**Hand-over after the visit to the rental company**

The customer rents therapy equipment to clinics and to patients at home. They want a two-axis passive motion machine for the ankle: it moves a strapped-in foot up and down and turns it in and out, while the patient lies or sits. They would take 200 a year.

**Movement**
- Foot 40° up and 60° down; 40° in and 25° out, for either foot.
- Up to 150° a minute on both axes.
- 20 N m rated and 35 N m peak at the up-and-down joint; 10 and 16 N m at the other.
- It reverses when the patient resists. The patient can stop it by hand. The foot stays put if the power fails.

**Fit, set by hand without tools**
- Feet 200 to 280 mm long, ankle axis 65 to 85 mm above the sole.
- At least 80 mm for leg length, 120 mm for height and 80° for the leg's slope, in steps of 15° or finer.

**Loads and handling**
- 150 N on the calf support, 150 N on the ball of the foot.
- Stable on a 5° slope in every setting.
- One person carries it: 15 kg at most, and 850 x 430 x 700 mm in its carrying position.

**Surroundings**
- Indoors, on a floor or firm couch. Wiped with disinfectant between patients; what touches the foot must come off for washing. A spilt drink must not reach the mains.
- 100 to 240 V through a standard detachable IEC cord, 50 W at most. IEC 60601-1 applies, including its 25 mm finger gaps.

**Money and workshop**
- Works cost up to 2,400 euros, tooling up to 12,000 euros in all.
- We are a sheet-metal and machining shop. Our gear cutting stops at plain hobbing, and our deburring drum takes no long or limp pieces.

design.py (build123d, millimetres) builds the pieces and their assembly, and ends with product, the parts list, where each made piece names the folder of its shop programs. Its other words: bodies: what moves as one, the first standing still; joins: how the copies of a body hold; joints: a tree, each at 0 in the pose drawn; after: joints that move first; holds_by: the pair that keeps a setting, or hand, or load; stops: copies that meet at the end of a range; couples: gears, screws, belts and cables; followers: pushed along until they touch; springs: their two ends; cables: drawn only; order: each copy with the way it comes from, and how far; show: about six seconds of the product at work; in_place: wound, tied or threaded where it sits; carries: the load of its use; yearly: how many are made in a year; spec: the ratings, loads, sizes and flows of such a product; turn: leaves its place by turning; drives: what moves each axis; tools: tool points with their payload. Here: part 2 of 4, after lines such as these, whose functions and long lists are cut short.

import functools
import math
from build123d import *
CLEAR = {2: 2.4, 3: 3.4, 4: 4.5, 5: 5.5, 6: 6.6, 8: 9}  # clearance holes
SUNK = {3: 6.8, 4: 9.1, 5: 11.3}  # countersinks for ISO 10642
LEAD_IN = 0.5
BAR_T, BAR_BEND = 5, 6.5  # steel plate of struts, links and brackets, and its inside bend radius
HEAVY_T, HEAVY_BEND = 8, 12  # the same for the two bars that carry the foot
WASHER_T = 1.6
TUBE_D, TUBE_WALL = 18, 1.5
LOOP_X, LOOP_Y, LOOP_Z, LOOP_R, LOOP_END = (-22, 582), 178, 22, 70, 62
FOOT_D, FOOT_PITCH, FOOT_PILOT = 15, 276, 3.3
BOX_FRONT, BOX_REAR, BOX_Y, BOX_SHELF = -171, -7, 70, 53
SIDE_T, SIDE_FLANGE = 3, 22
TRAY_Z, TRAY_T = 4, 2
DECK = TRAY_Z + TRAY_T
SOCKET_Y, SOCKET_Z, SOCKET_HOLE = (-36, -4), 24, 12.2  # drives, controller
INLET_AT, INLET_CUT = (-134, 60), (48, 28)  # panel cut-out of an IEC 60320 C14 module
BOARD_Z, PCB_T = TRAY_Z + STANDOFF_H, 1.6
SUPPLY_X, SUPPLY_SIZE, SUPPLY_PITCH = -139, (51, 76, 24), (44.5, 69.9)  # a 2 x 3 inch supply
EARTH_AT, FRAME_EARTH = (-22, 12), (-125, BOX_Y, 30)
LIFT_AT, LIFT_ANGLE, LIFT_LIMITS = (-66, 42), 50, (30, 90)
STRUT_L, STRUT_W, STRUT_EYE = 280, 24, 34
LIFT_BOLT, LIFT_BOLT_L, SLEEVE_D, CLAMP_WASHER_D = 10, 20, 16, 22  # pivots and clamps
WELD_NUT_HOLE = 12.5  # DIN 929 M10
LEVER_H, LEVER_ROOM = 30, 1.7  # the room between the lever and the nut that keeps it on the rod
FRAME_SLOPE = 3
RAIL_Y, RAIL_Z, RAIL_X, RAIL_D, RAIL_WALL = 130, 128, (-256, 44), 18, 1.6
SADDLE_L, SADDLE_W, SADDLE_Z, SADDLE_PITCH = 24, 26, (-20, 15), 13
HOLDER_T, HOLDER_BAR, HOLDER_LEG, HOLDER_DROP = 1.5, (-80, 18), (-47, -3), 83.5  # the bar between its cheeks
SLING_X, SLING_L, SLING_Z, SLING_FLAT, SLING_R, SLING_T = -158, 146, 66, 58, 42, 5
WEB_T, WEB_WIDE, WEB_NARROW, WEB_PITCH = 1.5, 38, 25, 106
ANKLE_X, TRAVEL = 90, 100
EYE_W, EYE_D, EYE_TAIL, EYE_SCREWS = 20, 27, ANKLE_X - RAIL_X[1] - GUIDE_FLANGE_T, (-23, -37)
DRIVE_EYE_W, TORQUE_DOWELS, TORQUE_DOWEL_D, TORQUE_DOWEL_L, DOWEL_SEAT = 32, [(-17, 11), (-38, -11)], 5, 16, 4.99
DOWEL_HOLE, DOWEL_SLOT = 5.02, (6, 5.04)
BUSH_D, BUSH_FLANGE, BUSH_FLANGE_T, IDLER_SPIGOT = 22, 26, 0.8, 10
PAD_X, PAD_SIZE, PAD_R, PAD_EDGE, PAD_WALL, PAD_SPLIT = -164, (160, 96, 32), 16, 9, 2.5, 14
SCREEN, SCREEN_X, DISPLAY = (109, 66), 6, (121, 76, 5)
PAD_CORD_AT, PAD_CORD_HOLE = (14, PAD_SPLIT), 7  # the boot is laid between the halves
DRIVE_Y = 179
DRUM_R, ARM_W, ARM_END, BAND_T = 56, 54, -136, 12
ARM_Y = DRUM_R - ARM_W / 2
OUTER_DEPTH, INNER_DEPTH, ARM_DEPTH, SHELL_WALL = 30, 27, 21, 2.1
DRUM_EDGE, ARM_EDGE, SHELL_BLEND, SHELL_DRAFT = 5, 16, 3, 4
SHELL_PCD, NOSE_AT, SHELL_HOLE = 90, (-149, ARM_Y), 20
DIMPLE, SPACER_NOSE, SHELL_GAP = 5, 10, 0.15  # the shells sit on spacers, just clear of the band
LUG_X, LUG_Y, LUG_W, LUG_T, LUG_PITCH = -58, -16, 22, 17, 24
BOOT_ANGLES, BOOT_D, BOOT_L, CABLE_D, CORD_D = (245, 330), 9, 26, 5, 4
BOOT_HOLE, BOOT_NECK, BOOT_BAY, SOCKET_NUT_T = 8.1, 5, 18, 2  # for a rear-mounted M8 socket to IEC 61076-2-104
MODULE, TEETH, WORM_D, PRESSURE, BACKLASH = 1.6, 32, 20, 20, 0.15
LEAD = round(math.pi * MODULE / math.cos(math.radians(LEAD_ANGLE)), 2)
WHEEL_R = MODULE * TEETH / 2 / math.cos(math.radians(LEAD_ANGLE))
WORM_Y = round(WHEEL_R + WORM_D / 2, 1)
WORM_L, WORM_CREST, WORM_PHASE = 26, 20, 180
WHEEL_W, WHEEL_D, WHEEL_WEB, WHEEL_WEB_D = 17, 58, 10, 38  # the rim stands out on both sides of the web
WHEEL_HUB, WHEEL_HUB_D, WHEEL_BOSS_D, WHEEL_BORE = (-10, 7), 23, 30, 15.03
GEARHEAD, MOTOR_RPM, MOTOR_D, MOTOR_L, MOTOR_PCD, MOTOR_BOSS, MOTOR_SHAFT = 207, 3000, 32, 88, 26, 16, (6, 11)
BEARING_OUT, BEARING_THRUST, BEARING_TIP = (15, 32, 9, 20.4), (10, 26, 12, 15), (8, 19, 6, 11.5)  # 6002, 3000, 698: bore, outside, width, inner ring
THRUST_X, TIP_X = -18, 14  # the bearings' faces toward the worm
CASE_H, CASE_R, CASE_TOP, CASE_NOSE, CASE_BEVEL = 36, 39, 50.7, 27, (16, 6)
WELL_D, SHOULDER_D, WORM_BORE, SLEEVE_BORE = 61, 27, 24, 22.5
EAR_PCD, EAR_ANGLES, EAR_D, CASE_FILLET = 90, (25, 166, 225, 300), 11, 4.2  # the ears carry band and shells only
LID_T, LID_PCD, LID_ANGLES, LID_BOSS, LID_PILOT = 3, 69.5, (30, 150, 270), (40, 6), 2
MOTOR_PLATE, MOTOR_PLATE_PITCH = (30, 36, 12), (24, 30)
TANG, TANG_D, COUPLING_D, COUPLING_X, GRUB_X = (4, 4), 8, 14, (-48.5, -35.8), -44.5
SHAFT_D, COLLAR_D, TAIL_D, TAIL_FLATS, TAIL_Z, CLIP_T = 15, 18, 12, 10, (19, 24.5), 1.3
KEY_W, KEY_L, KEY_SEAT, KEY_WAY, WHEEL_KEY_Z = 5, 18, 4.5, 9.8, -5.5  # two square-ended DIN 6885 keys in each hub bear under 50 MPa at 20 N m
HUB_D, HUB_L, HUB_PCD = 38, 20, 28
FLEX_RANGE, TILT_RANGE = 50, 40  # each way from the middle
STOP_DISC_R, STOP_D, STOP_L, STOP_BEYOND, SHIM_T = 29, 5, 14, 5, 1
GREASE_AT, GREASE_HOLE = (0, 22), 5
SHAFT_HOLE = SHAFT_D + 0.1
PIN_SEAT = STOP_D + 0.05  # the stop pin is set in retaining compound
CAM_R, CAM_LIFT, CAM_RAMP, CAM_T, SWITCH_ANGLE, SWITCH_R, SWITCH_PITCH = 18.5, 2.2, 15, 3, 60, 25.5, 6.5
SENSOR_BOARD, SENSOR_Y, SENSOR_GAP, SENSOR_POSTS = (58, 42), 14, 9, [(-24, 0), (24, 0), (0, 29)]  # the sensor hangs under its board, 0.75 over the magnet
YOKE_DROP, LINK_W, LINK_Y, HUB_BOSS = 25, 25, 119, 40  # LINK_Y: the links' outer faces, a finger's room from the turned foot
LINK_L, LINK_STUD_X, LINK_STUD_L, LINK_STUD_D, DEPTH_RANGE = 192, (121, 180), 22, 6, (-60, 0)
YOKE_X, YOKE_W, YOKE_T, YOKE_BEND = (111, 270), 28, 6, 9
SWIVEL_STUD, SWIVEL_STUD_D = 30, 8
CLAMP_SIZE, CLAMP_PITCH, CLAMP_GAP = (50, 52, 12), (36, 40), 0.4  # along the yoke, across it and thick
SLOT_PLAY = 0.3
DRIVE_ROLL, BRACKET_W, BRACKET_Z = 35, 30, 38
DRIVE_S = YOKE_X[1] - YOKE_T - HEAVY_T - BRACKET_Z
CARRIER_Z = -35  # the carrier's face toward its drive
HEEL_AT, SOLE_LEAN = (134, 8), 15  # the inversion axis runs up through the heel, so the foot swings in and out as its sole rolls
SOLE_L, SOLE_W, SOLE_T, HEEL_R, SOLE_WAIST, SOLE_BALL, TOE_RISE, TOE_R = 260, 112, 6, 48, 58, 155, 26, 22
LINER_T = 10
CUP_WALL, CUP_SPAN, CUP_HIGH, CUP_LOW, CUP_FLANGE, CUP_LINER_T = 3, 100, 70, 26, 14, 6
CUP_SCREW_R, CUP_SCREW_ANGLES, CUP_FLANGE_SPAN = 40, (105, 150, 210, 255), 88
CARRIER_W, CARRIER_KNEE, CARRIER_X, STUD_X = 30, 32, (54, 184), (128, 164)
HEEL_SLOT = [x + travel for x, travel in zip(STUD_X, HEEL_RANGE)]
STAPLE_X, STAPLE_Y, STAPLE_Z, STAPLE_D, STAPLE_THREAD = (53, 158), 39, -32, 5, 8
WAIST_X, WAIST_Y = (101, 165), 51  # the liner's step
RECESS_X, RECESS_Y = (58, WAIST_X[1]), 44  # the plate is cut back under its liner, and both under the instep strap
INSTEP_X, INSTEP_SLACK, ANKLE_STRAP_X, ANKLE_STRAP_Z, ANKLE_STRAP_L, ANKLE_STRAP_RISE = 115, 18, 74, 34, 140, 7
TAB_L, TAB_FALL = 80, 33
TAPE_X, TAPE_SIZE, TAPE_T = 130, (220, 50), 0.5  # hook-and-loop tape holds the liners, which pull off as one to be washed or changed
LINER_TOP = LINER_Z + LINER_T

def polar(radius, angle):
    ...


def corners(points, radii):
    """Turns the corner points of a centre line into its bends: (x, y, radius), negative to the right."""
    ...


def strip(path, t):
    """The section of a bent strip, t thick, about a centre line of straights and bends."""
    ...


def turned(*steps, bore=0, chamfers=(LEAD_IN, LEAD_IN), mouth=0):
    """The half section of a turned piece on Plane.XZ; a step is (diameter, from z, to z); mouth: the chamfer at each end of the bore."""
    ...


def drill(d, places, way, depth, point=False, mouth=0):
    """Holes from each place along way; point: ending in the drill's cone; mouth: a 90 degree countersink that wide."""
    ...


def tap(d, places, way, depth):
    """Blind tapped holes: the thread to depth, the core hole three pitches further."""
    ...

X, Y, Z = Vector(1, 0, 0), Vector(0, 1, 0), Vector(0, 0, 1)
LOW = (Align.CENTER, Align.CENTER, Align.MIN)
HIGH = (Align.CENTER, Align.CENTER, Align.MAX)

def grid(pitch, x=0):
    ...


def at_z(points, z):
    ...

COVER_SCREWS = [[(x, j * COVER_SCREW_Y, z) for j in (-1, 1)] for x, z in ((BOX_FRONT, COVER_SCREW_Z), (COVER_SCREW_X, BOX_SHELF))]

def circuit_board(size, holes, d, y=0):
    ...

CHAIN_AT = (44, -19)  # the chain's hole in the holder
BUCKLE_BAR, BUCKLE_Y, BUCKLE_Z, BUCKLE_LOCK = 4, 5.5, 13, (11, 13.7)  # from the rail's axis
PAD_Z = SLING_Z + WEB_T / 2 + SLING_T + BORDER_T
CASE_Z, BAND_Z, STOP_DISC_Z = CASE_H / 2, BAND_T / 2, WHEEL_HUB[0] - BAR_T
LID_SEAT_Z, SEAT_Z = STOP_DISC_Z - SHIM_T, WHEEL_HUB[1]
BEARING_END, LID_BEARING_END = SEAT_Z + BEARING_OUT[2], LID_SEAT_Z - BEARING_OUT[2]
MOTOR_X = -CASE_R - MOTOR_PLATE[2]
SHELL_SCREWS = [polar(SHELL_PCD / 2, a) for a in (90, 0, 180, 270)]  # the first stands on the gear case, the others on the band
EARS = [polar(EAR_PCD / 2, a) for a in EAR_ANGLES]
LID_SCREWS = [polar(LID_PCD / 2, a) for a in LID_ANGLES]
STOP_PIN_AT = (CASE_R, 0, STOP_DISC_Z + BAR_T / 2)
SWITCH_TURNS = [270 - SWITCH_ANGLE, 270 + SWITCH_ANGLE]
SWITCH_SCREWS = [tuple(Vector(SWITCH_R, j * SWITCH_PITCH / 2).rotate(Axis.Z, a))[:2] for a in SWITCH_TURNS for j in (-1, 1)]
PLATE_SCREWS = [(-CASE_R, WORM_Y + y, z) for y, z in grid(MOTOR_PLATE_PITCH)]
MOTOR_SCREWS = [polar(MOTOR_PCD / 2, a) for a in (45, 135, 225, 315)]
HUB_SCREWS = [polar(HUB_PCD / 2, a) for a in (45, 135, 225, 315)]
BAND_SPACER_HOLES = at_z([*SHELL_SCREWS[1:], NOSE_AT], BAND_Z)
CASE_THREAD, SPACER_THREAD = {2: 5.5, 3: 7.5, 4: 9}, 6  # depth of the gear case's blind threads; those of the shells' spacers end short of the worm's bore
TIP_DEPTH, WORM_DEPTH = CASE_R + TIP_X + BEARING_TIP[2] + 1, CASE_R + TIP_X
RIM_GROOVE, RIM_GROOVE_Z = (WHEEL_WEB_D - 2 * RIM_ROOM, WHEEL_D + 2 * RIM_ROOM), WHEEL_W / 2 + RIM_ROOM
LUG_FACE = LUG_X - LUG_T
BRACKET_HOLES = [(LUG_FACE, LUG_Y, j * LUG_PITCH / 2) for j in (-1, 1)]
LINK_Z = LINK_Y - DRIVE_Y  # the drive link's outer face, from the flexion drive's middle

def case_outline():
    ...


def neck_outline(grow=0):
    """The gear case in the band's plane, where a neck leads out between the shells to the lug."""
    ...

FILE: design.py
def make_band():
    """Open where the gear case's neck passes."""
    motor_end = MOTOR_X - MOTOR_L - 5  # room to draw the motor off the worm
    with BuildPart() as band:
        with BuildSketch() as outline:
            Circle(DRUM_R)
            with Locations((ARM_END, ARM_Y)):
                Circle(ARM_W / 2)
                Rectangle(-ARM_END, ARM_W, align=(Align.MIN, Align.CENTER))
            fillet(outline.vertices().sort_by_distance((LUG_X, DRUM_R - ARM_W))[0], 4)
        extrude(amount=BAND_Z, both=True)
        with BuildSketch():  # the window for gear case, motor and its leads, with a bay for each socket
            add(neck_outline(0.5))
            with Locations((motor_end, WORM_Y + MOTOR_D / 2 + 0.5)):
                RectangleRounded(10 - CASE_R - motor_end, MOTOR_D + 1.5, 4, align=(Align.MIN, Align.MAX))
                RectangleRounded(LUG_X + 4 - motor_end, MOTOR_D + 9, 4, align=(Align.MIN, Align.MAX))
            for a in BOOT_ANGLES:
                with Locations(Rot(0, 0, a) * Pos(DRUM_R - BOOT_NECK - 10, 0)):
                    RectangleRounded(20, BOOT_BAY, 3.5)
        extrude(amount=BAND_Z, both=True, mode=Mode.SUBTRACT)
        drill(4, at_z(EARS, BAND_Z), -Z, BAND_T)
        drill(3, BAND_SPACER_HOLES, -Z, BAND_T)
        for a in BOOT_ANGLES:
            drill(BOOT_HOLE, [(*polar(DRUM_R, a), 0)], (*polar(-1, a), 0), BOOT_NECK + 1)
    return band.part


@functools.cache
def shell_body(depth, inset):
    """The outside of a shell, or the room in it, standing on z = 0."""
    lean, seat = math.tan(math.radians(SHELL_DRAFT)), SHELL_WALL - inset
    with BuildPart(mode=Mode.PRIVATE) as arm:
        with BuildSketch():
            with Locations((ARM_END / 2, ARM_Y - 0.25)):
                SlotCenterToCenter(-ARM_END, ARM_W - 0.5 - 2 * inset)
        extrude(amount=ARM_DEPTH - inset, taper=SHELL_DRAFT)
        fillet(arm.edges().group_by(Axis.Z)[-1], ARM_EDGE - inset)
    with BuildPart(mode=Mode.PRIVATE) as body:
        Cone(DRUM_R - inset, DRUM_R - inset - lean * (depth - inset), depth - inset, align=LOW, rotation=(0, 0, -45))
        fillet(body.edges().sort_by(Axis.Z)[-1], DRUM_EDGE - inset)
        add(arm.part)
        on_drum = lambda p: abs(math.hypot(p.X, p.Y) - (DRUM_R - inset - lean * p.Z)) < 0.05
        fillet([e for e in body.edges() if on_drum(p := e @ 0.5) and p.X < 0 < p.Y and 1 < p.Z < ARM_DEPTH - inset + 0.01], SHELL_BLEND + inset)
        for (x, y), floor, r, flare in [*((p, depth - DIMPLE, 3.6, 0.5) for p in SHELL_SCREWS), (NOSE_AT, SPACER_NOSE, 4.5, 0.35)]:  # dimples for the screws
            foot = r + inset * (math.hypot(1, flare) - flare)
            with Locations((x, y, floor - SHELL_GAP + seat)):
                Cone(foot, foot + 20 * flare, 20, align=LOW, mode=Mode.SUBTRACT)
            if not inset:
                fillet(body.edges(Select.NEW), SHELL_WALL)
    return body.part


def shell(depth, side):
    """side 1: the outer shell; -1: the inner one, through which the shaft passes."""
    with BuildPart() as skin:
        add(shell_body(depth, 0))
        add(shell_body(depth, SHELL_WALL), mode=Mode.SUBTRACT)
        drill(CLEAR[3], at_z([*SHELL_SCREWS, NOSE_AT], depth), -Z, depth - 2)
        if side < 0:
            drill(SHELL_HOLE, [(0, 0, depth)], -Z, depth)
            mirror(about=Plane.XY, mode=Mode.REPLACE)
    return skin.part


def make_outer_shell():
    return shell(OUTER_DEPTH, 1)


def make_inner_shell():
    return shell(INNER_DEPTH, -1)


# Lug and case are one piece, so that no joint lies between the bearings and the bracket: the neck bears 53 MPa in bending and 32 in torsion at the stall
def make_gear_case():
    with BuildPart() as case:
        extrude(case_outline(), amount=CASE_Z, both=True)
        extrude(neck_outline(), amount=BAND_Z, both=True)
        with BuildSketch(Plane.YZ.offset(LUG_FACE)):
            with Locations((LUG_Y, 0)):
                SlotOverall(CASE_H, LUG_W, rotation=90)
        extrude(amount=LUG_T)
        with BuildSketch(Plane.XY.offset(-CASE_Z)):
            add(case_outline())
            for a in EAR_ANGLES:
                with Locations(Rot(0, 0, a) * Pos(EAR_PCD / 2 - 5, 0)):
                    SlotCenterToCenter(10, EAR_D)
            for amount in (CASE_FILLET, -CASE_FILLET):  # rounds the inside corners
                offset(amount=amount)
        extrude(amount=CASE_Z - BAND_Z)
        drill(WELL_D, [(0, 0, -CASE_Z)], Z, CASE_Z + SEAT_Z, mouth=WELL_D + 2 * LEAD_IN)
        revolve(turned((RIM_GROOVE[1], SEAT_Z, RIM_GROOVE_Z), bore=RIM_GROOVE[0], chamfers=(0, 0)), Axis.Z, mode=Mode.SUBTRACT)
        drill(BEARING_OUT[1], [(0, 0, SEAT_Z)], Z, BEARING_OUT[2], mouth=BEARING_OUT[1] + 2 * LEAD_IN)
        drill(SHOULDER_D, [(0, 0, SEAT_Z)], Z, CASE_H)
        face = (-CASE_R, WORM_Y, 0)
        drill(BEARING_THRUST[1], [face], X, CASE_R + THRUST_X, mouth=BEARING_THRUST[1] + 2 * LEAD_IN)
        drill(WORM_BORE, [face], X, WORM_DEPTH)
        drill(BEARING_TIP[1], [face], X, TIP_DEPTH)
        drill(CLEAR[4], at_z(EARS, -CASE_Z), Z, CASE_Z - BAND_Z)
        drill(PIN_SEAT, [STOP_PIN_AT], -X, STOP_L)
        drill(GREASE_HOLE, at_z([GREASE_AT], CASE_Z), -Z, CASE_Z)
        tap(4, at_z(LID_SCREWS, -CASE_Z), Z, CASE_THREAD[4])
        tap(3, PLATE_SCREWS, X, CASE_THREAD[3])
        drill(6, BRACKET_HOLES, X, LUG_T)
        drill(3, at_z(SENSOR_POSTS, CASE_Z), -Z, CASE_Z - RIM_GROOVE_Z)  # tapped through; the board's screws shut them
        tap(3, at_z(SHELL_SCREWS[:1], CASE_Z), -Z, SPACER_THREAD)
        tap(3, at_z(SHELL_SCREWS[:1], -CASE_Z), Z, SPACER_THREAD)
        tap(2, at_z(SWITCH_SCREWS, CASE_Z), -Z, CASE_THREAD[2])
    return case.part


LID_STEPS = [(LID_BOSS[0], -CASE_Z - LID_T - LID_BOSS[1], -CASE_Z - LID_T), (2 * CASE_R, -CASE_Z - LID_T, -CASE_Z), (WELL_D - 0.04, -CASE_Z, LID_PILOT - CASE_Z)]


def make_case_lid():
    with BuildPart() as lid:
        revolve(turned(*LID_STEPS, bore=SHOULDER_D), Axis.Z)
        drill(BEARING_OUT[1], [(0, 0, LID_SEAT_Z)], -Z, BEARING_OUT[2], mouth=BEARING_OUT[1] + 2 * LEAD_IN)
        drill(CLEAR[4], at_z(LID_SCREWS, -CASE_Z), -Z, LID_T)
    return lid.part


def keyways(length):
    """Cuts two DIN 6885 hub keyways, toward +x and -x."""
    Box(2 * KEY_WAY, KEY_W, length, mode=Mode.SUBTRACT)


def make_stop_disc():
    """The stop pin runs in the wide gap in the flexion drive; in the inversion drive the disc is turned half round."""
    with BuildPart() as disc:
        with BuildSketch():
            Circle(STOP_DISC_R)
            for half, middle in ((FLEX_RANGE, 0), (TILT_RANGE, 180)):
                ends = [middle + j * (half + STOP_BEYOND) for j in (-1, 1)]
                Polygon((0, 0), *(polar(2 * STOP_DISC_R, a) for a in (ends[0], middle, ends[1])), align=None, mode=Mode.SUBTRACT)
                for a in ends:
                    Rectangle(2 * STOP_DISC_R, STOP_D, rotation=a, align=(Align.MIN, Align.CENTER), mode=Mode.SUBTRACT)
            Circle(CASE_R - STOP_L - 1)
        extrude(amount=BAR_T)
        drill(SHAFT_HOLE, [(0, 0, 0)], Z, BAR_T)
        keyways(2 * BAR_T)
    return disc.part


THROAT_R, HOB_R = WORM_D / 2 - MODULE, WORM_D / 2 + 1.25 * MODULE  # tips and roots of the wheel's teeth, about the worm's axis
WHEEL_STEPS = [(WHEEL_BOSS_D, WHEEL_HUB[0], -WHEEL_WEB / 2), (WHEEL_WEB_D, -WHEEL_WEB / 2, WHEEL_WEB / 2), (WHEEL_HUB_D, WHEEL_WEB / 2, SEAT_Z)]


def wheel_flank(r, z, side):
    """The point of a gap's flank at radius r and z from the wheel's middle, as a thread of the worm's form rolls through the gap."""
    def swept(turn):
        x, y = polar(r, turn)
        half = LEAD / 4 + (WORM_D / 2 - math.hypot(WORM_Y - x, z)) * math.tan(math.radians(PRESSURE))
        rise = LEAD * math.atan2(z, WORM_Y - x) / math.tau
        return side * turn + math.degrees((half + side * (rise - y)) / WHEEL_R)
    return *polar(r, 180 / TEETH + side * max(map(swept, range(-PRESSURE, PRESSURE + 1)))), z


def tooth_gap(z):
    """The section at z of a gap between the wheel's teeth, which wrap round the worm."""
    root, top = WORM_Y - math.sqrt(HOB_R**2 - z**2), WHEEL_D / 2 + 0.3
    up, down = ([wheel_flank(r, z, side) for r in (root, (root + top) / 2, top)] for side in (-1, 1))
    return Wire([Edge.make_three_point_arc(*up), Edge.make_line(up[-1], down[-1]), Edge.make_three_point_arc(*down[::-1]), Edge.make_line(down[0], up[0])])


# Bought from a gear cutter, as a throat needs a hob of the worm's own size
def make_worm_wheel():
    gap = Solid.make_loft([tooth_gap(k * (WHEEL_W / 2 + 0.4) / 3) for k in range(-3, 4)])
    with BuildPart() as wheel:
        revolve(turned(*WHEEL_STEPS, bore=WHEEL_BORE, chamfers=(0, 0), mouth=LEAD_IN), Axis.Z)
        revolve(turned((WHEEL_D, -WHEEL_W / 2, WHEEL_W / 2), bore=WHEEL_WEB_D, chamfers=(0, 0)), Axis.Z)
        Torus(WORM_Y, THROAT_R, mode=Mode.SUBTRACT)
        add([Rot(0, 0, k * 360 / TEETH) * gap for k in range(TEETH)], mode=Mode.SUBTRACT)
        keyways(-2 * WHEEL_HUB[0])
    return wheel.part


WORM_ROOT, WORM_TOP = WORM_D - 2.5 * MODULE, WORM_D + 2 * MODULE
WORM_GAP = round(LEAD / 2 + BACKLASH - 2.5 * MODULE * math.tan(math.radians(PRESSURE)), 2)  # at the root
NUT_X, WORM_NUT_T = THRUST_X - BEARING_THRUST[2], 5
TANG_X = NUT_X - WORM_NUT_T - 0.5
WORM_STEPS = [(TANG_D, TANG_X - TANG[1], TANG_X), (BEARING_THRUST[0], TANG_X, THRUST_X), (14, THRUST_X, -WORM_L / 2), (WORM_TOP, -WORM_CREST / 2, WORM_CREST / 2), (11, WORM_L / 2, TIP_X), (BEARING_TIP[0] - 0.02, TIP_X, TIP_X + BEARING_TIP[2])]


def make_worm():
    """Single start, right-handed, along z."""
    deep = (WORM_TOP - WORM_ROOT) / 2 + 0.3
    flare = WORM_GAP / 2 + deep * math.tan(math.radians(PRESSURE))
    gap = Plane.XZ * Face(Wire.make_polygon([(WORM_ROOT / 2, -WORM_GAP / 2), (WORM_ROOT / 2 + deep, -flare), (WORM_ROOT / 2 + deep, flare), (WORM_ROOT / 2, WORM_GAP / 2)]))
    turn = Solid.sweep(gap, Wire([Edge.make_helix(LEAD, LEAD, WORM_D / 2)]), is_frenet=True)
    with BuildPart() as worm:
        revolve(turned(*WORM_STEPS), Axis.Z)
        for k in range(-4, 4):
            add(Pos(0, 0, k * LEAD) * turn, mode=Mode.SUBTRACT)
        with Locations(*[(0, j * (TANG[0] / 2 + 3), TANG_X) for j in (-1, 1)]):
            Box(10, 6, TANG[1], align=HIGH, mode=Mode.SUBTRACT)
    return worm.part


COUPLING_BORE, COUPLING_SLOT = 9, (TANG[0] + 0.4, TANG[1] - 0.1)  # the slot's play takes up the motor's offset


def make_coupling():
    with BuildPart() as coupling:
        revolve(turned((COUPLING_D, *COUPLING_X)), Axis.Z)
        drill(MOTOR_SHAFT[0], [(0, 0, COUPLING_X[0])], Z, COUPLING_BORE, mouth=MOTOR_SHAFT[0] + 0.6)
        with Locations((0, 0, COUPLING_X[1])):
            Box(COUPLING_D, *COUPLING_SLOT, align=HIGH, mode=Mode.SUBTRACT)
        drill(4, [(0, COUPLING_D / 2, GRUB_X)], -Y, COUPLING_D / 2)
    return coupling.part


SLEEVE_STEP = (BEARING_THRUST[1] - 0.1, -CASE_R, NUT_X)


def make_bearing_sleeve():
    with BuildPart() as sleeve:
        revolve(turned(SLEEVE_STEP, bore=SLEEVE_BORE, chamfers=(0.3, 0.3)), Axis.Z)
    return sleeve.part


def make_motor_plate():
    """z = 0 lies on the gear case, the motor on the other face."""
    with BuildPart() as plate:
        with BuildSketch():
            RectangleRounded(*MOTOR_PLATE[:2], 3)
            Circle(MOTOR_BOSS / 2, mode=Mode.SUBTRACT)
        extrude(amount=-MOTOR_PLATE[2])
        drill(CLEAR[3], at_z(grid(MOTOR_PLATE_PITCH), 0), -Z, MOTOR_PLATE[2])
        drill(CLEAR[3], at_z(MOTOR_SCREWS, 0), -Z, MOTOR_PLATE[2], mouth=SUNK[3])
    return plate.part


# For each output shaft: z of the collar's end, and of the hub that clamps link or carrier against it
FLEXION_END, INVERSION_END = (LINK_Z, LINK_Z - BAR_T), (CARRIER_Z, CARRIER_Z - HEAVY_T)


def shaft_steps(shoulder, hub):
    end, groove = hub - HUB_L + 0.3, BEARING_END + CLIP_T + 0.05
    return [(SHAFT_D, end, shoulder), (COLLAR_D, shoulder, LID_BEARING_END), (SHAFT_D, LID_BEARING_END, BEARING_END), (TAIL_D, BEARING_END, groove), (SHAFT_D, groove, TAIL_Z[0]), (TAIL_D, *TAIL_Z)]


def key_seats(hub):
    """Middle and length of the wheel's keyseats, and of the hub's, which are open at the end."""
    return [(WHEEL_KEY_Z, KEY_L + KEY_W), (hub - HUB_L / 2 - 2, KEY_L + KEY_W + 4)]


MAGNET_SEAT, SHAFT_THREAD = (6.1, 2.5), 12.5


def output_shaft(shoulder, hub):
    steps = shaft_steps(shoulder, hub)
    with BuildPart() as shaft:
        revolve(turned(*steps), Axis.Z)
        with BuildSketch(Plane.YZ.offset(KEY_SEAT), Plane.YZ.offset(-KEY_SEAT - KEY_W)):
            for z, length in key_seats(hub):
                with Locations((0, z)):
                    SlotOverall(length, KEY_W, rotation=90)
        extrude(amount=KEY_W, mode=Mode.SUBTRACT)
        with Locations(*[(i * (TAIL_FLATS / 2 + 2), 0, TAIL_Z[0]) for i in (-1, 1)]):
            Box(4, TAIL_D, 10, align=LOW, mode=Mode.SUBTRACT)
        drill(MAGNET_SEAT[0], [(0, 0, TAIL_Z[1])], -Z, MAGNET_SEAT[1])
        tap(6, [(0, 0, steps[0][1])], Z, SHAFT_THREAD)
    return shaft.part


def make_flexion_shaft():
    return output_shaft(*FLEXION_END)


def make_inversion_shaft():
    return output_shaft(*INVERSION_END)


def make_hub():
    with BuildPart() as hub:
        revolve(turned((HUB_D, -HUB_L / 2, HUB_L / 2), bore=SHAFT_D, mouth=LEAD_IN), Axis.Z)
        keyways(HUB_L)
        drill(CLEAR[5], at_z(HUB_SCREWS, HUB_L / 2), -Z, HUB_L)
    return hub.part


def make_switch_cam():
    """The narrow lobe serves the flexion drive; turned half round, the wide one the inversion drive.
    A switch trips 2 degrees past the end of the range, and is pressed 1.5 of its 2 at the hard stop."""
    with BuildPart() as cam:
        with BuildSketch():
            Circle(CAM_R)
            for half, middle in ((FLEX_RANGE, 270), (TILT_RANGE, 90)):
                lobe = SWITCH_ANGLE - half - STOP_BEYOND
                with BuildLine():
                    crest = ThreePointArc(*(polar(CAM_R + CAM_LIFT, middle + a) for a in (-lobe, 0, lobe)))
                    Polyline(crest @ 1, polar(CAM_R - 0.5, middle + lobe + CAM_RAMP), (0, 0), polar(CAM_R - 0.5, middle - lobe - CAM_RAMP), crest @ 0)
                make_face()
            with BuildSketch(mode=Mode.SUBTRACT):
                Circle(TAIL_D / 2 + 0.1)
                Rectangle(TAIL_FLATS + 0.2, 2 * TAIL_D, mode=Mode.INTERSECT)
        extrude(amount=CAM_T)
    return cam.part


WIPER_D, WIPER_T, WIPER_SQUEEZE = 30, 3, 0.8


def make_wiper():
    with BuildPart() as wiper:
        with BuildSketch():
            Circle(WIPER_D / 2)
            Circle(COLLAR_D / 2 - WIPER_SQUEEZE, mode=Mode.SUBTRACT)
        extrude(amount=WIPER_T)
    return wiper.part


def make_joint_board():
    return circuit_board(SENSOR_BOARD, SENSOR_POSTS, 3.2, SENSOR_Y)


def bracket_knee(bend):
    """x where a bracket's flat begins."""
    return LUG_FACE + bend + 2


def bracket_leg(z, width, t, bend):
    """The leg that lies on the lug, with its bend into the plane z."""
    x, tip = LUG_FACE - t / 2, -math.copysign(CASE_Z + 2, z)
    with BuildPart(mode=Mode.PRIVATE) as leg:
        with BuildSketch(Plane.XZ.offset(-LUG_Y)):
            add(strip(corners([(x, tip), (x, z), (bracket_knee(bend), z)], [bend + t / 2]), t))
        extrude(amount=width / 2, both=True)
        fillet(leg.edges().filter_by(Axis.X).filter_by(lambda e: abs(e.center().Z - tip) < 0.1), 9)
    return leg.part


EYE_FACE = RAIL_Y + EYE_W / 2 - DRIVE_Y
TORQUE_HOLES = [(x, 0, EYE_FACE + BAR_T) for x in EYE_SCREWS]


def dowel_slot():
    hole, slot = (Vector(p) for p in TORQUE_DOWELS)
    with BuildSketch(Plane(origin=slot + Z * EYE_FACE, x_dir=hole - slot, z_dir=Z), mode=Mode.PRIVATE) as outline:
        SlotOverall(*DOWEL_SLOT)
    return outline.sketch


def make_torque_bracket():
    half, knee, wide = LUG_W / 2, bracket_knee(BAR_BEND), DRIVE_EYE_W / 2
    with BuildPart() as bracket:
        add(bracket_leg(EYE_FACE + BAR_T / 2, LUG_W, BAR_T, BAR_BEND))
        with BuildSketch(Plane.XY.offset(EYE_FACE)) as flat:
            Polygon((knee, LUG_Y - half), (-46, LUG_Y - half), (-11, -half), (-11, wide), (-EYE_TAIL, wide), (knee, LUG_Y + half), align=None)
            fillet(flat.vertices().filter_by(lambda v: v.X > knee + 1), 5)
        extrude(amount=BAR_T)
        drill(CLEAR[6], BRACKET_HOLES, -X, BAR_T)
        drill(CLEAR[5], TORQUE_HOLES, -Z, BAR_T, mouth=SUNK[5])
        drill(DOWEL_HOLE, at_z(TORQUE_DOWELS[:1], EYE_FACE), Z, BAR_T)
        extrude(dowel_slot(), amount=BAR_T, dir=Z, mode=Mode.SUBTRACT)
    return bracket.part


# Bracket and clamp enclose the yoke, and take both drives' torque by their form; the stud keeps them in its middle
CLAMP_TURN, CLAMP_CHANNEL, CLAMP_STUD_HOLE = 90 + DRIVE_ROLL, (YOKE_W + 0.3, YOKE_T - CLAMP_GAP), 8.4
CLAMP_SCREWS = [tuple(Vector(p).rotate(Axis.Z, CLAMP_TURN))[:2] for p in grid(CLAMP_PITCH)]


def make_swivel_bracket():
    half, knee = BRACKET_W / 2, bracket_knee(HEAVY_BEND)
    with BuildPart() as bracket:
        add(bracket_leg(BRACKET_Z + HEAVY_T / 2, BRACKET_W, HEAVY_T, HEAVY_BEND))
        with BuildSketch(Plane.XY.offset(BRACKET_Z)):
            Polygon((knee, LUG_Y - half), (0, -half - 5), (0, half + 5), (knee, LUG_Y + half), align=None)
            RectangleRounded(*CLAMP_SIZE[:2], 5, rotation=CLAMP_TURN)
        extrude(amount=HEAVY_T)
        drill(CLEAR[6], BRACKET_HOLES, -X, HEAVY_T)
        drill(SWIVEL_STUD_D, [(0, 0, BRACKET_Z)], Z, HEAVY_T)
        drill(5, at_z(CLAMP_SCREWS, BRACKET_Z), Z, HEAVY_T)
    return bracket.part


def make_swivel_clamp():
    """The yoke runs along x; z = 0 is the face toward the bracket."""
    with BuildPart() as clamp:
        with BuildSketch():
            RectangleRounded(*CLAMP_SIZE[:2], 5)
        extrude(amount=CLAMP_SIZE[2])
        Box(CLAMP_SIZE[0], *CLAMP_CHANNEL, align=LOW, mode=Mode.SUBTRACT)
        drill(CLAMP_STUD_HOLE, [(0, 0, 0)], Z, CLAMP_SIZE[2])
        drill(CLEAR[5], at_z(grid(CLAMP_PITCH), 0), Z, CLAMP_SIZE[2])
    return clamp.part


# ---------------------------------------------------------------- yoke and foot

LINK_HUB_HOLES = [(*polar(HUB_PCD / 2, a + YOKE_DROP), 0) for a in (45, 135, 225, 315)]
LINK_STUDS = [(x, 0, 0) for x in LINK_STUD_X]
DEPTH_SLOT = [x - travel for x, travel in zip(LINK_STUD_X, DEPTH_RANGE[::-1])]
CARRIER_HUB_HOLES = [(DRIVE_S + CARRIER_Z, y, z) for y, z in (polar(HUB_PCD / 2, a - DRIVE_ROLL) for a in (45, 135, 225, 315))]
SOLE = Pos(HEEL_AT[0], 0, HEEL_AT[1]) * Rot(0, -90 - SOLE_LEAN, 0)  # x from the heel to the toes, z toward the leg
CUP_SCREWS = [(HEEL_R + x, y) for x, y in (polar(CUP_SCREW_R, a) for a in CUP_SCREW_ANGLES)]
STAPLE_LEGS = [(x, j * STAPLE_Y) for j in (-1, 1) for x in STAPLE_X]


def make_yoke():
    y, (start, end) = LINK_Y + YOKE_T / 2, YOKE_X
    with BuildPart() as yoke:
        with BuildSketch():
            add(strip(corners([(start, -y), (end - YOKE_T / 2, -y), (end - YOKE_T / 2, y), (start, y)], [YOKE_BEND + YOKE_T / 2] * 2), YOKE_T))
        extrude(amount=YOKE_W / 2, both=True)
        fillet(yoke.edges().filter_by(Axis.Y).group_by(Axis.X)[0], 8)
        with BuildSketch(Plane.XZ):
            with Locations((sum(DEPTH_SLOT) / 2, 0)):
                SlotOverall(DEPTH_SLOT[1] - DEPTH_SLOT[0] + LINK_STUD_D, LINK_STUD_D + SLOT_PLAY)
        extrude(amount=LINK_Y + YOKE_T, both=True, mode=Mode.SUBTRACT)
        drill(SWIVEL_STUD_D + SLOT_PLAY, [(end, 0, 0)], -X, YOKE_T)
    return yoke.part


def link_bar(boss, bore):
    """z = 0 is the face toward the foot."""
    with BuildPart() as bar:
        with BuildSketch():
            Circle(boss / 2)
            with Locations((LINK_L / 2 - LINK_W / 4, 0)):
                SlotCenterToCenter(LINK_L - LINK_W / 2, LINK_W)
        extrude(amount=BAR_T)
        drill(bore, [(0, 0, 0)], Z, BAR_T)
        drill(LINK_STUD_D, LINK_STUDS, Z, BAR_T)
    return bar.part


def make_drive_link():
    with BuildPart() as bar:
        add(link_bar(HUB_BOSS, SHAFT_HOLE))
        drill(5, LINK_HUB_HOLES, Z, BAR_T)
    return bar.part


def make_idler_link():
    return link_bar(LINK_W, IDLER_SPIGOT)


def make_foot_carrier():
    s = DRIVE_S + CARRIER_Z - HEAVY_T / 2
    behind = [(SOLE * Pos(x, 0, -SOLE_T - HEAVY_T / 2)).position for x in CARRIER_X]
    with BuildPart() as carrier:
        with BuildSketch(Plane.XZ):
            add(strip(corners([(s, 0), (s, CARRIER_KNEE), *((p.X, p.Z) for p in behind)], [HEAVY_BEND + HEAVY_T / 2] * 2), HEAVY_T))
        extrude(amount=CARRIER_W / 2, both=True)
        fillet(carrier.edges().filter_by(lambda e: abs(e.length - HEAVY_T) < 0.01).group_by(Axis.Z)[-1], 10)
        with Locations((s, 0, 0)):
            Cylinder(HUB_BOSS / 2, HEAVY_T, rotation=(0, 90, 0))
        with BuildSketch(Plane(SOLE).offset(-SOLE_T)):
            with Locations((sum(HEEL_SLOT) / 2, 0)):
                SlotOverall(HEEL_SLOT[1] - HEEL_SLOT[0] + 6, 6 + SLOT_PLAY)
        extrude(amount=-HEAVY_T, mode=Mode.SUBTRACT)
        drill(SHAFT_HOLE, [(DRIVE_S + CARRIER_Z, 0, 0)], -X, HEAVY_T)
        drill(5, CARRIER_HUB_HOLES, -X, HEAVY_T)
    return carrier.part

def sole_outline():
    half, waist = SOLE_W / 2, math.sqrt(HEEL_R**2 - (SOLE_WAIST - HEEL_R) ** 2)
    with BuildSketch(mode=Mode.PRIVATE) as outline:
        with BuildLine():
            ThreePointArc((SOLE_WAIST, waist), (0, 0), (SOLE_WAIST, -waist))
            toe = ThreePointArc((SOLE_L - TOE_RISE, -half), (SOLE_L, 0), (SOLE_L - TOE_RISE, half))
            Polyline((SOLE_WAIST, -waist), (SOLE_BALL, -half), toe @ 0)
            Polyline(toe @ 1, (SOLE_BALL, half), (SOLE_WAIST, waist))
        make_face()
        fillet(outline.vertices().group_by(Axis.X)[-1], TOE_R)
    return outline.sketch


def notches(ends, y):
    """Notches in both edges of the sole, in to y."""
    with BuildSketch(mode=Mode.PRIVATE) as both:
        with Locations(*[(sum(ends) / 2, j * (y + 10)) for j in (-1, 1)]):
            RectangleRounded(ends[1] - ends[0], 20, 3)
    return both.sketch


def make_footplate():
    with BuildPart() as plate:
        with BuildSketch():
            add(sole_outline())
            add(notches(RECESS_X, RECESS_Y), mode=Mode.SUBTRACT)
        extrude(amount=SOLE_T, dir=-Z)
        drill(6, [(x, 0, 0) for x in STUD_X], -Z, SOLE_T)
        drill(4, at_z(CUP_SCREWS, 0), -Z, SOLE_T)
        drill(CLEAR[3], at_z(STAPLE_LEGS, 0), -Z, SOLE_T, mouth=SUNK[3])
    return plate.part


def liner_outline():
    with BuildSketch(mode=Mode.PRIVATE) as outline:
        add(sole_outline())
        add(notches(WAIST_X, WAIST_Y), mode=Mode.SUBTRACT)
        add(notches([INSTEP_X + i * (WEB_WIDE / 2 + 3) for i in (-1, 1)], RECESS_Y), mode=Mode.SUBTRACT)
    return outline.sketch


def make_sole_liner():
    with BuildPart() as liner:
        extrude(liner_outline(), amount=LINER_T, dir=Z)
    return liner.part


def cup_height(angle):
    """The heel cup's rim above the footplate, at an angle from the middle of the heel."""
    return CUP_HIGH - (CUP_HIGH - CUP_LOW) * (angle / CUP_SPAN) ** 2


def cup_wall(r, t, foot, rise=0):
    """A wall round the heel from r outward and from z = foot up to the rim."""
    sections = []
    for k in range(-10, 11):
        angle = k * CUP_SPAN / 10
        section = Wire.make_polygon([(r, 0, foot), (r + t, 0, foot), (r + t, 0, cup_height(angle) + rise), (r, 0, cup_height(angle) + rise)])
        sections.append(Pos(HEEL_R, 0) * Rot(0, 0, 180 + angle) * section)
    return Solid.make_loft(sections)


CUP_R, CUP_FOOT, CUP_LINER_RISE = HEEL_R + 0.3, -SOLE_T - CUP_WALL, 2


def make_heel_cup():
    with BuildPart() as cup:
        add(cup_wall(CUP_R, CUP_WALL, CUP_FOOT + 1))
        with BuildSketch(Plane(origin=(HEEL_R, 0), x_dir=polar(1, 180 - CUP_FLANGE_SPAN), z_dir=polar(1, 90 - CUP_FLANGE_SPAN))):
            with Locations((CUP_R - CUP_FLANGE, CUP_FOOT)):
                Rectangle(CUP_FLANGE + CUP_WALL - 1, CUP_WALL, align=(Align.MIN, Align.MIN))
        revolve(axis=Axis((HEEL_R, 0, 0), Z), revolution_arc=2 * CUP_FLANGE_SPAN)
        drill(CLEAR[4], at_z(CUP_SCREWS, CUP_FOOT), Z, CUP_WALL)
    return cup.part


def make_cup_liner():
    with BuildPart() as liner:
        add(cup_wall(CUP_R - CUP_LINER_T, CUP_LINER_T, LINER_T, CUP_LINER_RISE))
    return liner.part


STAPLE_BEND = 7.5
STAPLE_PATH = [(STAPLE_X[0], -SOLE_T), (STAPLE_X[0], STAPLE_Z), (STAPLE_X[1], STAPLE_Z), (STAPLE_X[1], -SOLE_T)]


def make_strap_loop():
    with BuildPart() as loop:
        with BuildLine():
            FilletPolyline(*STAPLE_PATH, radius=STAPLE_BEND)
        with BuildSketch(Plane(origin=STAPLE_PATH[0], z_dir=-Y)):
            Circle(STAPLE_D / 2)
        sweep()
        tap(3, STAPLE_PATH[::3], -Y, STAPLE_THREAD)
    return loop.part


# The straps are of loop-faced webbing with hook at both ends. Each end goes through its strap loop and back on itself, so they come off without a tool
def make_instep_strap():
    wrap, over, under, layer = STAPLE_D / 2 + WEB_T / 2 + 0.02, 6, 2.3, WEB_T + 0.1
    side, top = RECESS_Y + WEB_T / 2 + 0.02, LINER_TOP + WEB_T / 2
    back, knee = top + INSTEP_SLACK, side - under
    far = [(knee, top - under, -under), (knee, -SOLE_T, -under), (STAPLE_Y, STAPLE_Z, wrap), (knee, -SOLE_T, under + layer)]
    near = [(-y, z, r) for y, z, r in far[::-1]]
    with BuildPart() as strap:
        with BuildSketch(Plane.YZ):
            add(strip([(-side - layer, back - layer, 0), *near, *far, (side + layer - over, back - over, over), (-side - 4, back, 0)], WEB_T))
        extrude(amount=WEB_WIDE / 2, both=True)
    return strap.part


ANKLE_STRAP_EDGE, ANKLE_STRAP_BEND = -10.5, 10  # where it passes the liner, from the near loop


def make_ankle_strap():
    """The near loop is at y = 0. The strap lies open, its end folded under; in use it passes over the ankle and through the far loop.
    With its tab it is 530 long: 315 from loop to loop over an arch of 96 x 85, and over 100 at each end to close on."""
    edge, bend, fold, layer = ANKLE_STRAP_EDGE, ANKLE_STRAP_BEND, 2.3, WEB_T + 0.1
    wrap, shoulder, knee = STAPLE_D / 2 + WEB_T / 2 + WEB_NARROW / 2 * math.tan(math.radians(ANKLE_STRAP_RISE)), (edge + bend, ANKLE_STRAP_Z - bend), (edge + bend, -SOLE_T)
    path = [(edge + bend + WEB_NARROW, ANKLE_STRAP_Z + layer, 0), (*shoulder, bend + layer), (*knee, bend + layer), (0, STAPLE_Z, wrap), (*knee, -bend), (*shoulder, -bend),
            (ANKLE_STRAP_L - fold, ANKLE_STRAP_Z - fold, -fold), (edge + bend, ANKLE_STRAP_Z - 2 * fold, 0)]
    with BuildPart() as strap:
        with BuildSketch(Plane.YZ):
            add(strip(path, WEB_T))
        extrude(amount=WEB_NARROW / 2, both=True)
    return strap.part


def make_strap_tab():
    """The hook at the ankle strap's near end."""
    with BuildPart() as tab:
        Box(WEB_NARROW, TAB_L, WEB_T, align=(Align.CENTER, Align.MIN, Align.MIN))
    return tab.part


# ---------------------------------------------------------------- bought parts

CAP_HEAD = {2: (3.8, 1.5), 3: (5.5, 2.5), 4: (7, 3), 5: (8.5, 4), 6: (10, 5)}  # head, key
BUTTON_HEAD = {3: (5.7, 2), 4: (7.6, 2.5), 5: (9.5, 3), 6: (10.5, 4)}
HEX = {3: 5.5, 4: 7, 6: 10, 8: 13, 10: 16, 12: 15}


def hexagon(across, z, height, mode=Mode.ADD):
    extrude(Pos(0, 0, z) * Face(Wire.make_polygon([polar(across / math.sqrt(3), a) for a in range(0, 360, 60)])), amount=height, mode=mode)


@functools.cache
def cap_screw(d, length):
    head, key = CAP_HEAD[d]
    with BuildPart() as screw:
        revolve(turned((d, -length, 0), (head, 0, d), chamfers=(0.12 * d, 0.1 * d)), Axis.Z)
        hexagon(key, 0.45 * d, d, Mode.SUBTRACT)
    return screw.part


@functools.cache
def button_screw(d, length):
    (head, key), high = BUTTON_HEAD[d], 0.55 * d
    with BuildPart() as screw:
        with BuildSketch(Plane.XZ):
            with BuildLine():
                dome = RadiusArc((head / 2, 0.08 * d), (0.65 * key, high), -0.6 * head)
                Polyline(dome @ 1, (0, high), (0, -length), (0.39 * d, -length), (d / 2, 0.11 * d - length), (d / 2, 0), (head / 2, 0), dome @ 0)
            make_face()
        revolve(axis=Axis.Z)
        hexagon(key, 0.2 * d, d, Mode.SUBTRACT)
    return screw.part


@functools.cache
def flat_screw(d, length):
    with BuildPart() as screw:
        revolve(turned((d, -length, 0), chamfers=(0.1 * d, 0)), Axis.Z)
        Cone(d / 2, 1.12 * d, 0.62 * d, align=HIGH)
        hexagon(BUTTON_HEAD[d][1], -0.44 * d, d, Mode.SUBTRACT)
    return screw.part


@functools.cache
def hex_bolt(d, length):
    with BuildPart() as bolt:
        revolve(turned((d, -length, 0), chamfers=(0.6, 0)), Axis.Z)
        hexagon(HEX[d], 0, 0.64 * d)
    return bolt.part


@functools.cache
def tapping_screw(d, length):
    with BuildPart() as screw:
        revolve(turned((d, -length, 0), (1.9 * d, 0, 0.83 * d), chamfers=(0.4 * d, 0.33 * d)), Axis.Z)
        with Locations((0, 0, 0.4 * d)):
            Box(0.9 * d, 0.2 * d, d, align=LOW, mode=Mode.SUBTRACT)
            Box(0.2 * d, 0.9 * d, d, align=LOW, mode=Mode.SUBTRACT)
    return screw.part


@functools.cache
def nut(d, height, across=None):
    with BuildPart() as part:
        hexagon(across or HEX[d], 0, height)
        Cylinder(d / 2, height, align=LOW, mode=Mode.SUBTRACT)
    return part.part


def make_weld_nut():
    with BuildPart() as part:
        hexagon(17, 0, 7)
        Cylinder(WELD_NUT_HOLE / 2 - 0.05, 1, align=HIGH)
        Cylinder(LIFT_BOLT / 2, 20, mode=Mode.SUBTRACT)
    return part.part


def make_lock_nut():
    with BuildPart() as part:
        hexagon(HEX[6], 0, 5.2)
        revolve(turned((9.4, 5.2, 7), chamfers=(0, 0.7)), Axis.Z)
        Cylinder(3, 7, align=LOW, mode=Mode.SUBTRACT)
    return part.part


@functools.cache
def round_part(*steps, bore=0, chamfer=0, mouth=0):
    """Washers, pins, rings, plugs and the like."""
    with BuildPart() as part:
        revolve(turned(*steps, bore=bore, chamfers=(chamfer, chamfer), mouth=mouth), Axis.Z)
    return part.part


def washer(bore, d, t=WASHER_T):
    return round_part((d, 0, t), bore=bore)


def dowel(d, length):
    """Ground to m6."""
    return round_part((d + 0.01, 0, length), chamfer=0.1 * d)


def inner_ring(size):
    return round_part((size[3], 0, size[2]), bore=size[0], mouth=0.3)


def outer_ring(size):
    return round_part((size[1], 0, size[2]), bore=size[3] + 0.2, chamfer=0.3)


@functools.cache
def hex_spacer(length):
    with BuildPart() as spacer:
        hexagon(HEX[3], 0, length)
        Cylinder(1.5, 5, align=HIGH)
        drill(3, [(0, 0, length)], -Z, 5)
    return spacer.part


def make_rubber_foot():
    height = LOOP_Z - TUBE_D / 2
    with BuildPart() as foot:
        Cone(FOOT_D / 2 - 1, FOOT_D / 2, height, align=LOW)
        fillet(foot.edges().sort_by(Axis.Z)[0], 2)
        drill(8.4, [(0, 0, 0)], Z, height - 6)
        drill(4.3, [(0, 0, 0)], Z, height)
    return foot.part


@functools.cache
def adhesive_foot(d):
    with BuildPart() as foot:
        Cone(0.42 * d, d / 2, TRAY_Z, align=HIGH)
    return foot.part


def make_supply():
    width, length, height = SUPPLY_SIZE
    with BuildPart() as supply:
        Box(width, length, PCB_T, align=LOW)
        with Locations((0, -2, 0)):  # transformer
            Box(28, 26, height, align=LOW)
        with Locations((8, 21, 0)):  # bulk capacitor
            Cylinder(8, height - 2, align=LOW)
        with Locations((-11, 20, 0), (-6, -22, 0)):  # filter choke, output stage
            Box(14, 10, 16, align=LOW)
        with Locations((0, 34, 0), (0, -34, 0)):  # mains and output headers
            Box(16, 6, 11, align=LOW)
        drill(3.4, at_z(grid(SUPPLY_PITCH), 0), Z, PCB_T)
    return supply.part


def make_inlet():
    """Snap-in IEC 60320 C14 inlet with switch and filter; z = 0 is the panel's face."""
    width, height = INLET_CUT
    with BuildPart() as inlet:
        with BuildSketch():
            RectangleRounded(width + 4, height + 4, 2)
        extrude(amount=2.5)
        with BuildSketch():
            RectangleRounded(width - 0.2, height - 0.2, 1.5)
        extrude(amount=-32)
        with Locations((0, 0, -SIDE_T - 0.05)):  # catches
            Box(10, height + 1, 2, align=HIGH)
        with BuildSketch(Plane.XY.offset(2.5)) as mouth:
            with Locations((-8, 0)):
                Rectangle(24.5, 16.5)
            chamfer(mouth.vertices().group_by(Axis.Y)[-1], 4)
        extrude(amount=-16, mode=Mode.SUBTRACT)
        with Locations((-15, -2, -14), (-8, 2, -14), (-1, -2, -14)):
            Box(2, 4, 13, align=LOW)
        with Locations((17, 0, 2)):  # rocker
            Box(10, 18, 3.5, align=LOW)
        with Locations((8, 0, 2)):  # fuse drawer
            Box(6, 22, 1.2, align=LOW)
    return inlet.part


def make_fuse_holder():
    return round_part((4, -32, -26), (12, -26, 0), (19, 0, 4), (13, 4, 19), chamfer=1)


def make_socket():
    """M12 keyed panel socket; z = 0 is the panel's face."""
    with BuildPart() as socket:
        revolve(turned((12, -12, 0), (16, 0, 3), (12, 3, 9)), Axis.Z)
        drill(8, [(0, 0, 9)], -Z, 7)
    return socket.part


def make_plug():
    with BuildPart() as plug:
        revolve(turned((14.5, 3.5, 14), (12, 14, 24), (8, 24, 34)), Axis.Z)
        drill(12, [(0, 0, 3.5)], Z, 5.5)
    return plug.part


def make_band_socket():
    """M8 panel socket; z = 0 is the band's outside."""
    with BuildPart() as socket:
        revolve(turned((7, -BOOT_NECK - 5, -BOOT_NECK - 2), (10, -BOOT_NECK - 2, -BOOT_NECK), (8, -BOOT_NECK, 8)), Axis.Z)
        drill(5.5, [(0, 0, 8)], -Z, 6)
    return socket.part


def make_cable_boot():
    """M8 plug, moulded on its cable."""
    with BuildPart() as boot:
        revolve(turned((BOOT_D + 1, SOCKET_NUT_T + 0.5, 10), chamfers=(0.3, 0.5)), Axis.Z)
        with Locations((0, 0, 10)):
            Cone(BOOT_D / 2, BOOT_D / 2 - 0.7, BOOT_L - 10, align=LOW)
        drill(8, [(0, 0, 0)], Z, 8)
    return boot.part


def make_blanking_plug():
    with BuildPart() as plug:
        Cylinder(BOOT_D / 2 + 1, 3, align=LOW)
        Cylinder(BOOT_HOLE / 2, BOOT_NECK, align=HIGH)
        with Locations((0, 0, -BOOT_NECK)):  # barb
            Cone(BOOT_HOLE / 2 - 0.3, BOOT_HOLE / 2 + 0.6, 1.5, align=HIGH)
    return plug.part


def make_cord_boot():
    """Strain relief, moulded on its cord; z = 0 is the wall's outside."""
    with BuildPart() as boot:
        revolve(turned((11, -PAD_WALL - 2, -PAD_WALL), (PAD_CORD_HOLE, -PAD_WALL, 0), (11, 0, 3), (8, 3, 10), bore=CORD_D), Axis.Z)
    return boot.part


def make_clamp_lever():
    with BuildPart() as lever:
        revolve(turned((14, 0, 10), (19, 10, LEVER_H), chamfers=(0, 2)), Axis.Z)
        with BuildSketch(Plane.XZ):
            Polygon((0, 13), (22, 17), (68, 27), (68, 34), (22, 28), (0, 28), align=None)
        extrude(amount=5, both=True)
        drill(8, [(0, 0, 0)], Z, LEVER_H)
    return lever.part


SMALL_KNOB = (30, 18, 6)  # across, high, thread


@functools.cache
def star_knob(size, high, d):
    neck = 0.4 * high
    with BuildPart() as knob:
        with BuildSketch(Plane.XY.offset(neck)):
            Circle(size / 2)
            with PolarLocations(0.62 * size, 7):
                Circle(0.18 * size, mode=Mode.SUBTRACT)
        extrude(amount=high / 2)
        revolve(turned((0.45 * size, 0, neck), (0.7 * size, neck, high), chamfers=(0, 0.04 * size)), Axis.Z)
        drill(d, [(0, 0, 0)], Z, 0.7 * high)
    return knob.part


THUMB_L = 10


def make_thumb_screw():
    with BuildPart() as screw:
        revolve(turned((5, -THUMB_L, 0), (18, 0, 7), chamfers=(0.3, 1.5)), Axis.Z)
        with PolarLocations(10, 12):
            Cylinder(1.6, 9, align=LOW, mode=Mode.SUBTRACT)
    return screw.part


def make_buckle():
    """Ladder lock; the origin is on the rail's axis, and y looks outward."""
    width = WEB_WIDE + 4.5
    with BuildPart() as buckle:
        with Locations(*[(i * width / 2, 2.5, RAIL_D / 2) for i in (-1, 1)]):
            Box(3.5, 23, 9, align=LOW)
        with Locations(*[(i * width / 2, 9.5, RAIL_D / 2 + 10) for i in (-1, 1)]):
            Cylinder(4.5, 3.5, rotation=(0, 90, 0))
        with Locations((0, -BUCKLE_Y, BUCKLE_Z), (0, BUCKLE_Y, BUCKLE_Z), (0, *BUCKLE_LOCK)):
            Cylinder(BUCKLE_BAR / 2, width, rotation=(0, 90, 0))
    return buckle.part


CHAIN_LINK, CHAIN_WIRE, CHAIN_LINKS = (12.5, 7), 1.5, 5


def make_lock_pin():
    """Hangs by its ring, like a link of the chain."""
    with BuildPart() as pin:
        with Locations((0, 0, -3)):
            Torus(3, CHAIN_WIRE / 2, rotation=(90, 0, 0))
        revolve(turned((4, -36, -6), chamfers=(0.8, 0.8)), Axis.Z)
    return pin.part


def make_chain_link():
    """Hangs along -z from the middle of its wire at the origin."""
    length, width = (v - CHAIN_WIRE for v in CHAIN_LINK)
    with BuildPart() as link:
        with BuildSketch(Plane.XZ, mode=Mode.PRIVATE) as path:
            with Locations((0, -length / 2)):
                SlotOverall(length, width, rotation=90)
        with BuildSketch(Plane(origin=(width / 2, 0, -length / 2))):
            Circle(CHAIN_WIRE / 2)
        sweep(path=path.sketch.wire())
    return link.part


def make_display():
    with BuildPart() as display:
        Box(*DISPLAY, align=LOW)
    return display.part


def make_stop_button():
    """Latches when it is pressed, and is freed by a twist; z = 0 is the wall's outside."""
    with BuildPart() as button:
        revolve(turned((12, -16, 0), (14, 0, 1.5), (9, 1.5, 5), (16, 5, 10), chamfers=(0.5, 1.5)), Axis.Z)
        with Locations((0, 0, -16)):
            Box(6, 0.6, 3, align=HIGH)
    return button.part


def make_gearmotor():
    """Planetary head, motor and encoder; z = 0 is the mounting face."""
    with BuildPart() as motor:
        revolve(turned((MOTOR_D - 4, -MOTOR_L, 9 - MOTOR_L), (MOTOR_D - 1, 9 - MOTOR_L, -41), (MOTOR_D, -41, 0), (MOTOR_BOSS - 0.05, 0, 2)), Axis.Z)
        drill(MOTOR_SHAFT[0] + 0.1, [(0, 0, 2)], -Z, 12)
        drill(3, at_z(MOTOR_SCREWS, 0), -Z, 6)
    return motor.part


def make_gearmotor_shaft():
    d, length = MOTOR_SHAFT
    with BuildPart() as shaft:
        revolve(turned((d, -10, length), chamfers=(0, 0.3)), Axis.Z)
        with Locations((0, d - 0.5, 3)):
            Box(d, d, length, align=LOW, mode=Mode.SUBTRACT)
    return shaft.part


def make_grub_screw():
    with BuildPart() as screw:
        revolve(turned((4, -4, 0), chamfers=(0.45, 0)), Axis.Z)
        hexagon(2, -1.56, 2, Mode.SUBTRACT)
    return screw.part


def make_key():
    with BuildPart() as key:
        Box(KEY_W, KEY_W, KEY_L, align=(Align.MIN, Align.CENTER, Align.CENTER))
    return key.part


def make_e_clip():
    with BuildPart() as clip:
        with BuildSketch():
            Circle(11.5)
            Circle(TAIL_D / 2, mode=Mode.SUBTRACT)
            Rectangle(12, 10.3, align=(Align.MIN, Align.CENTER), mode=Mode.SUBTRACT)
        extrude(amount=CLIP_T)
    return clip.part


SWITCH_T, PLUNGER_X, PLUNGER_L, PLUNGER_TRAVEL = 5.8, -5.3, 2.2, 2


def make_limit_switch():
    """Subminiature switch on its side; its plunger looks along -x."""
    with BuildPart() as switch:
        with Locations((-1, 0, 0)):
            Box(6.5, 12.8, SWITCH_T, align=LOW)
        with Locations((PLUNGER_X, 0, SWITCH_T / 2)):
            Box(2 * (PLUNGER_L + PLUNGER_TRAVEL), 2.1, 3, mode=Mode.SUBTRACT)
        with Locations(*[(3.5, y, SWITCH_T / 2) for y in (-5, 0, 5)]):
            Box(3.5, 0.5, 1)
        drill(2.05, [(0, j * SWITCH_PITCH / 2, 0) for j in (-1, 1)], Z, SWITCH_T)
    return switch.part


def make_switch_plunger():
    with BuildPart() as plunger:
        with Locations((PLUNGER_X, 0, SWITCH_T / 2)):
            Cylinder(1, 2.9)
            Box(PLUNGER_L, 2, 2.9, align=(Align.MIN, Align.CENTER, Align.CENTER))
    return plunger.part


def make_cable_clip():
    """Adhesive clip; the cable runs along x. Drawn as a closed ring"""
    with BuildPart() as clip:
        Box(12, 14, 1.2, align=LOW)
        with Locations((0, 0, 4.2)):
            Cylinder(4, 8, rotation=(0, 90, 0))
            Cylinder(CABLE_D / 2 + 0.2, 12, rotation=(0, 90, 0), mode=Mode.SUBTRACT)
    return clip.part


def make_tape():
    with BuildPart() as tape:
        Box(*TAPE_SIZE, TAPE_T, align=LOW)
    return tape.part


def make_cord_holder():
    with BuildPart() as holder:
        revolve(turned((20, 0, 11), chamfers=(0, 3)), Axis.Z)
        with Locations((0, 0, 4)):
            Box(5, 20, 10, align=LOW, mode=Mode.SUBTRACT)
    return holder.part


# ---------------------------------------------------------------- places

WORLD = Location()
SIDE_ON = Rot(90, 0, 0)  # z toward the drive side, y up
STRUTS = Pos(LIFT_AT[0], 0, LIFT_AT[1]) * SIDE_ON * Rot(0, 0, LIFT_ANGLE)
FRAME = Pos((STRUTS * Pos(STRUT_L, 0)).position) * Rot(0, -FRAME_SLOPE, 0)
HINGE = FRAME * SIDE_ON
ANKLE = FRAME * Pos(ANKLE_X, 0, RAIL_Z)
YOKE = ANKLE * Rot(0, YOKE_DROP, 0)
FOOT = YOKE * SOLE
PAD = FRAME * Pos(PAD_X, 0, PAD_Z)
FLEXION = ANKLE * SIDE_ON * Pos(0, 0, DRIVE_Y)
INVERSION = YOKE * Location(Plane(origin=(DRIVE_S, 0, 0), x_dir=(0, *polar(-1, 90 - DRIVE_ROLL)), z_dir=X))
DRIVES = [FLEXION, INVERSION]
WORM_AXES = [drive * Location(Plane(origin=(0, WORM_Y, 0), x_dir=Y, z_dir=X)) for drive in DRIVES]
WORMS = [axis * Rot(0, 0, WORM_PHASE) for axis in WORM_AXES]
HUBS = [drive * Pos(0, 0, hub - HUB_L / 2) for drive, (_, hub) in zip(DRIVES, (FLEXION_END, INVERSION_END))]
OUTPUT_BEARINGS = [drive * Pos(0, 0, z) for drive in DRIVES for z in (SEAT_Z, LID_BEARING_END)]
KEYS = [hub * Rot(0, 0, turn) * Pos(KEY_SEAT, 0) for hub in [drive * Pos(0, 0, WHEEL_KEY_Z) for drive in DRIVES] + HUBS for turn in (0, 180)]
LINKS = [YOKE * Pos(0, j * (LINK_Y - BAR_T)) * Rot(-j * 90, 0, 0) for j in (-1, 1)]  # z looks outward
LINK_CLAMPS = [[link * Pos(x, 0, BAR_T + YOKE_T) for link in LINKS] for x in LINK_STUD_X]  # guide nuts, knobs
CLAMP = INVERSION * Pos(0, 0, BRACKET_Z + HEAVY_T + CLAMP_GAP) * Rot(0, 0, CLAMP_TURN)
SWITCHES = [drive * Rot(0, 0, a) * Pos(SWITCH_R, 0, CASE_Z) for drive in DRIVES for a in SWITCH_TURNS]
RAILS = [FRAME * Pos(0, j * RAIL_Y, RAIL_Z) for j in (-1, 1)]
SLIDES = [ANKLE * Pos(0, j * RAIL_Y) for j in (-1, 1)]
EYES = [slide * Rot(turn, 0, 0) for slide, turn in zip(SLIDES, (90, -90))]
SLING_STRAPS = [FRAME * Pos(SLING_X + i * WEB_PITCH / 2, 0) for i in (-1, 1)]
STRAP_ENDS = [strap * Rot(0, 0, turn) for strap in SLING_STRAPS for turn in (180, 0)]
ANKLE_STRAP = FOOT * Pos(ANKLE_STRAP_X, -STAPLE_Y) * Rot(0, 0, -ANKLE_STRAP_RISE)
CHAIN = [RAILS[1] * Pos(CHAIN_AT[0], (SADDLE_W + HOLDER_T) / 2, CHAIN_AT[1] - 1.1 - k * (CHAIN_LINK[0] - 2 * CHAIN_WIRE - 0.1)) * Rot(0, 0, 90 * (k + 1)) for k in range(CHAIN_LINKS + 1)]
OUTER_SPACER, INNER_SPACER = OUTER_DEPTH - DIMPLE, INNER_DEPTH - DIMPLE
CASE_SPACER = BAND_Z + OUTER_SPACER - CASE_Z
NOSE_Z = BAND_Z + SPACER_NOSE + SHELL_WALL
SENSOR_Z = CASE_Z + SENSOR_GAP
STRUT_CLIP_X, CORD_HOLDER_X = 125, 40


def seats(frames, points, way):
    """A place at each point of each frame, its z along way."""
    frames = frames if isinstance(frames, list) else [frames]
    return [frame * Location(Plane(origin=p, z_dir=way)) for frame in frames for p in points]


def both_sides(frames, points, z):
    """Places on both faces of a drive, z from its middle."""
    return [place for frame in frames for side in (1, -1) for place in seats(frame, at_z(points, side * z), side * Z)]


def across(x, z, y):
    """Places at y on each side of the box, looking outward."""
    return [Location(Plane(origin=(x, j * y, z), x_dir=X, z_dir=j * Y)) for j in (-1, 1)]


*BOOTS, BLANK = [seats(drive, [(*polar(DRUM_R, a), 0)], polar(1, a))[0] for drive in DRIVES for a in BOOT_ANGLES]  # the feed, both ends of the link, and a spare
SOCKETS = seats(WORLD, [(BOX_REAR, y, SOCKET_Z) for y in SOCKET_Y], X)
COVER_SEATS = seats(WORLD, COVER_SCREWS[0], -X) + seats(WORLD, COVER_SCREWS[1], Z)
EARTHS = [Pos(*EARTH_AT, DECK), *seats(WORLD, [Vector(FRAME_EARTH) - Y * SIDE_T], -Y)]  # tray, welded hood
EARTH_LUG = 1.6
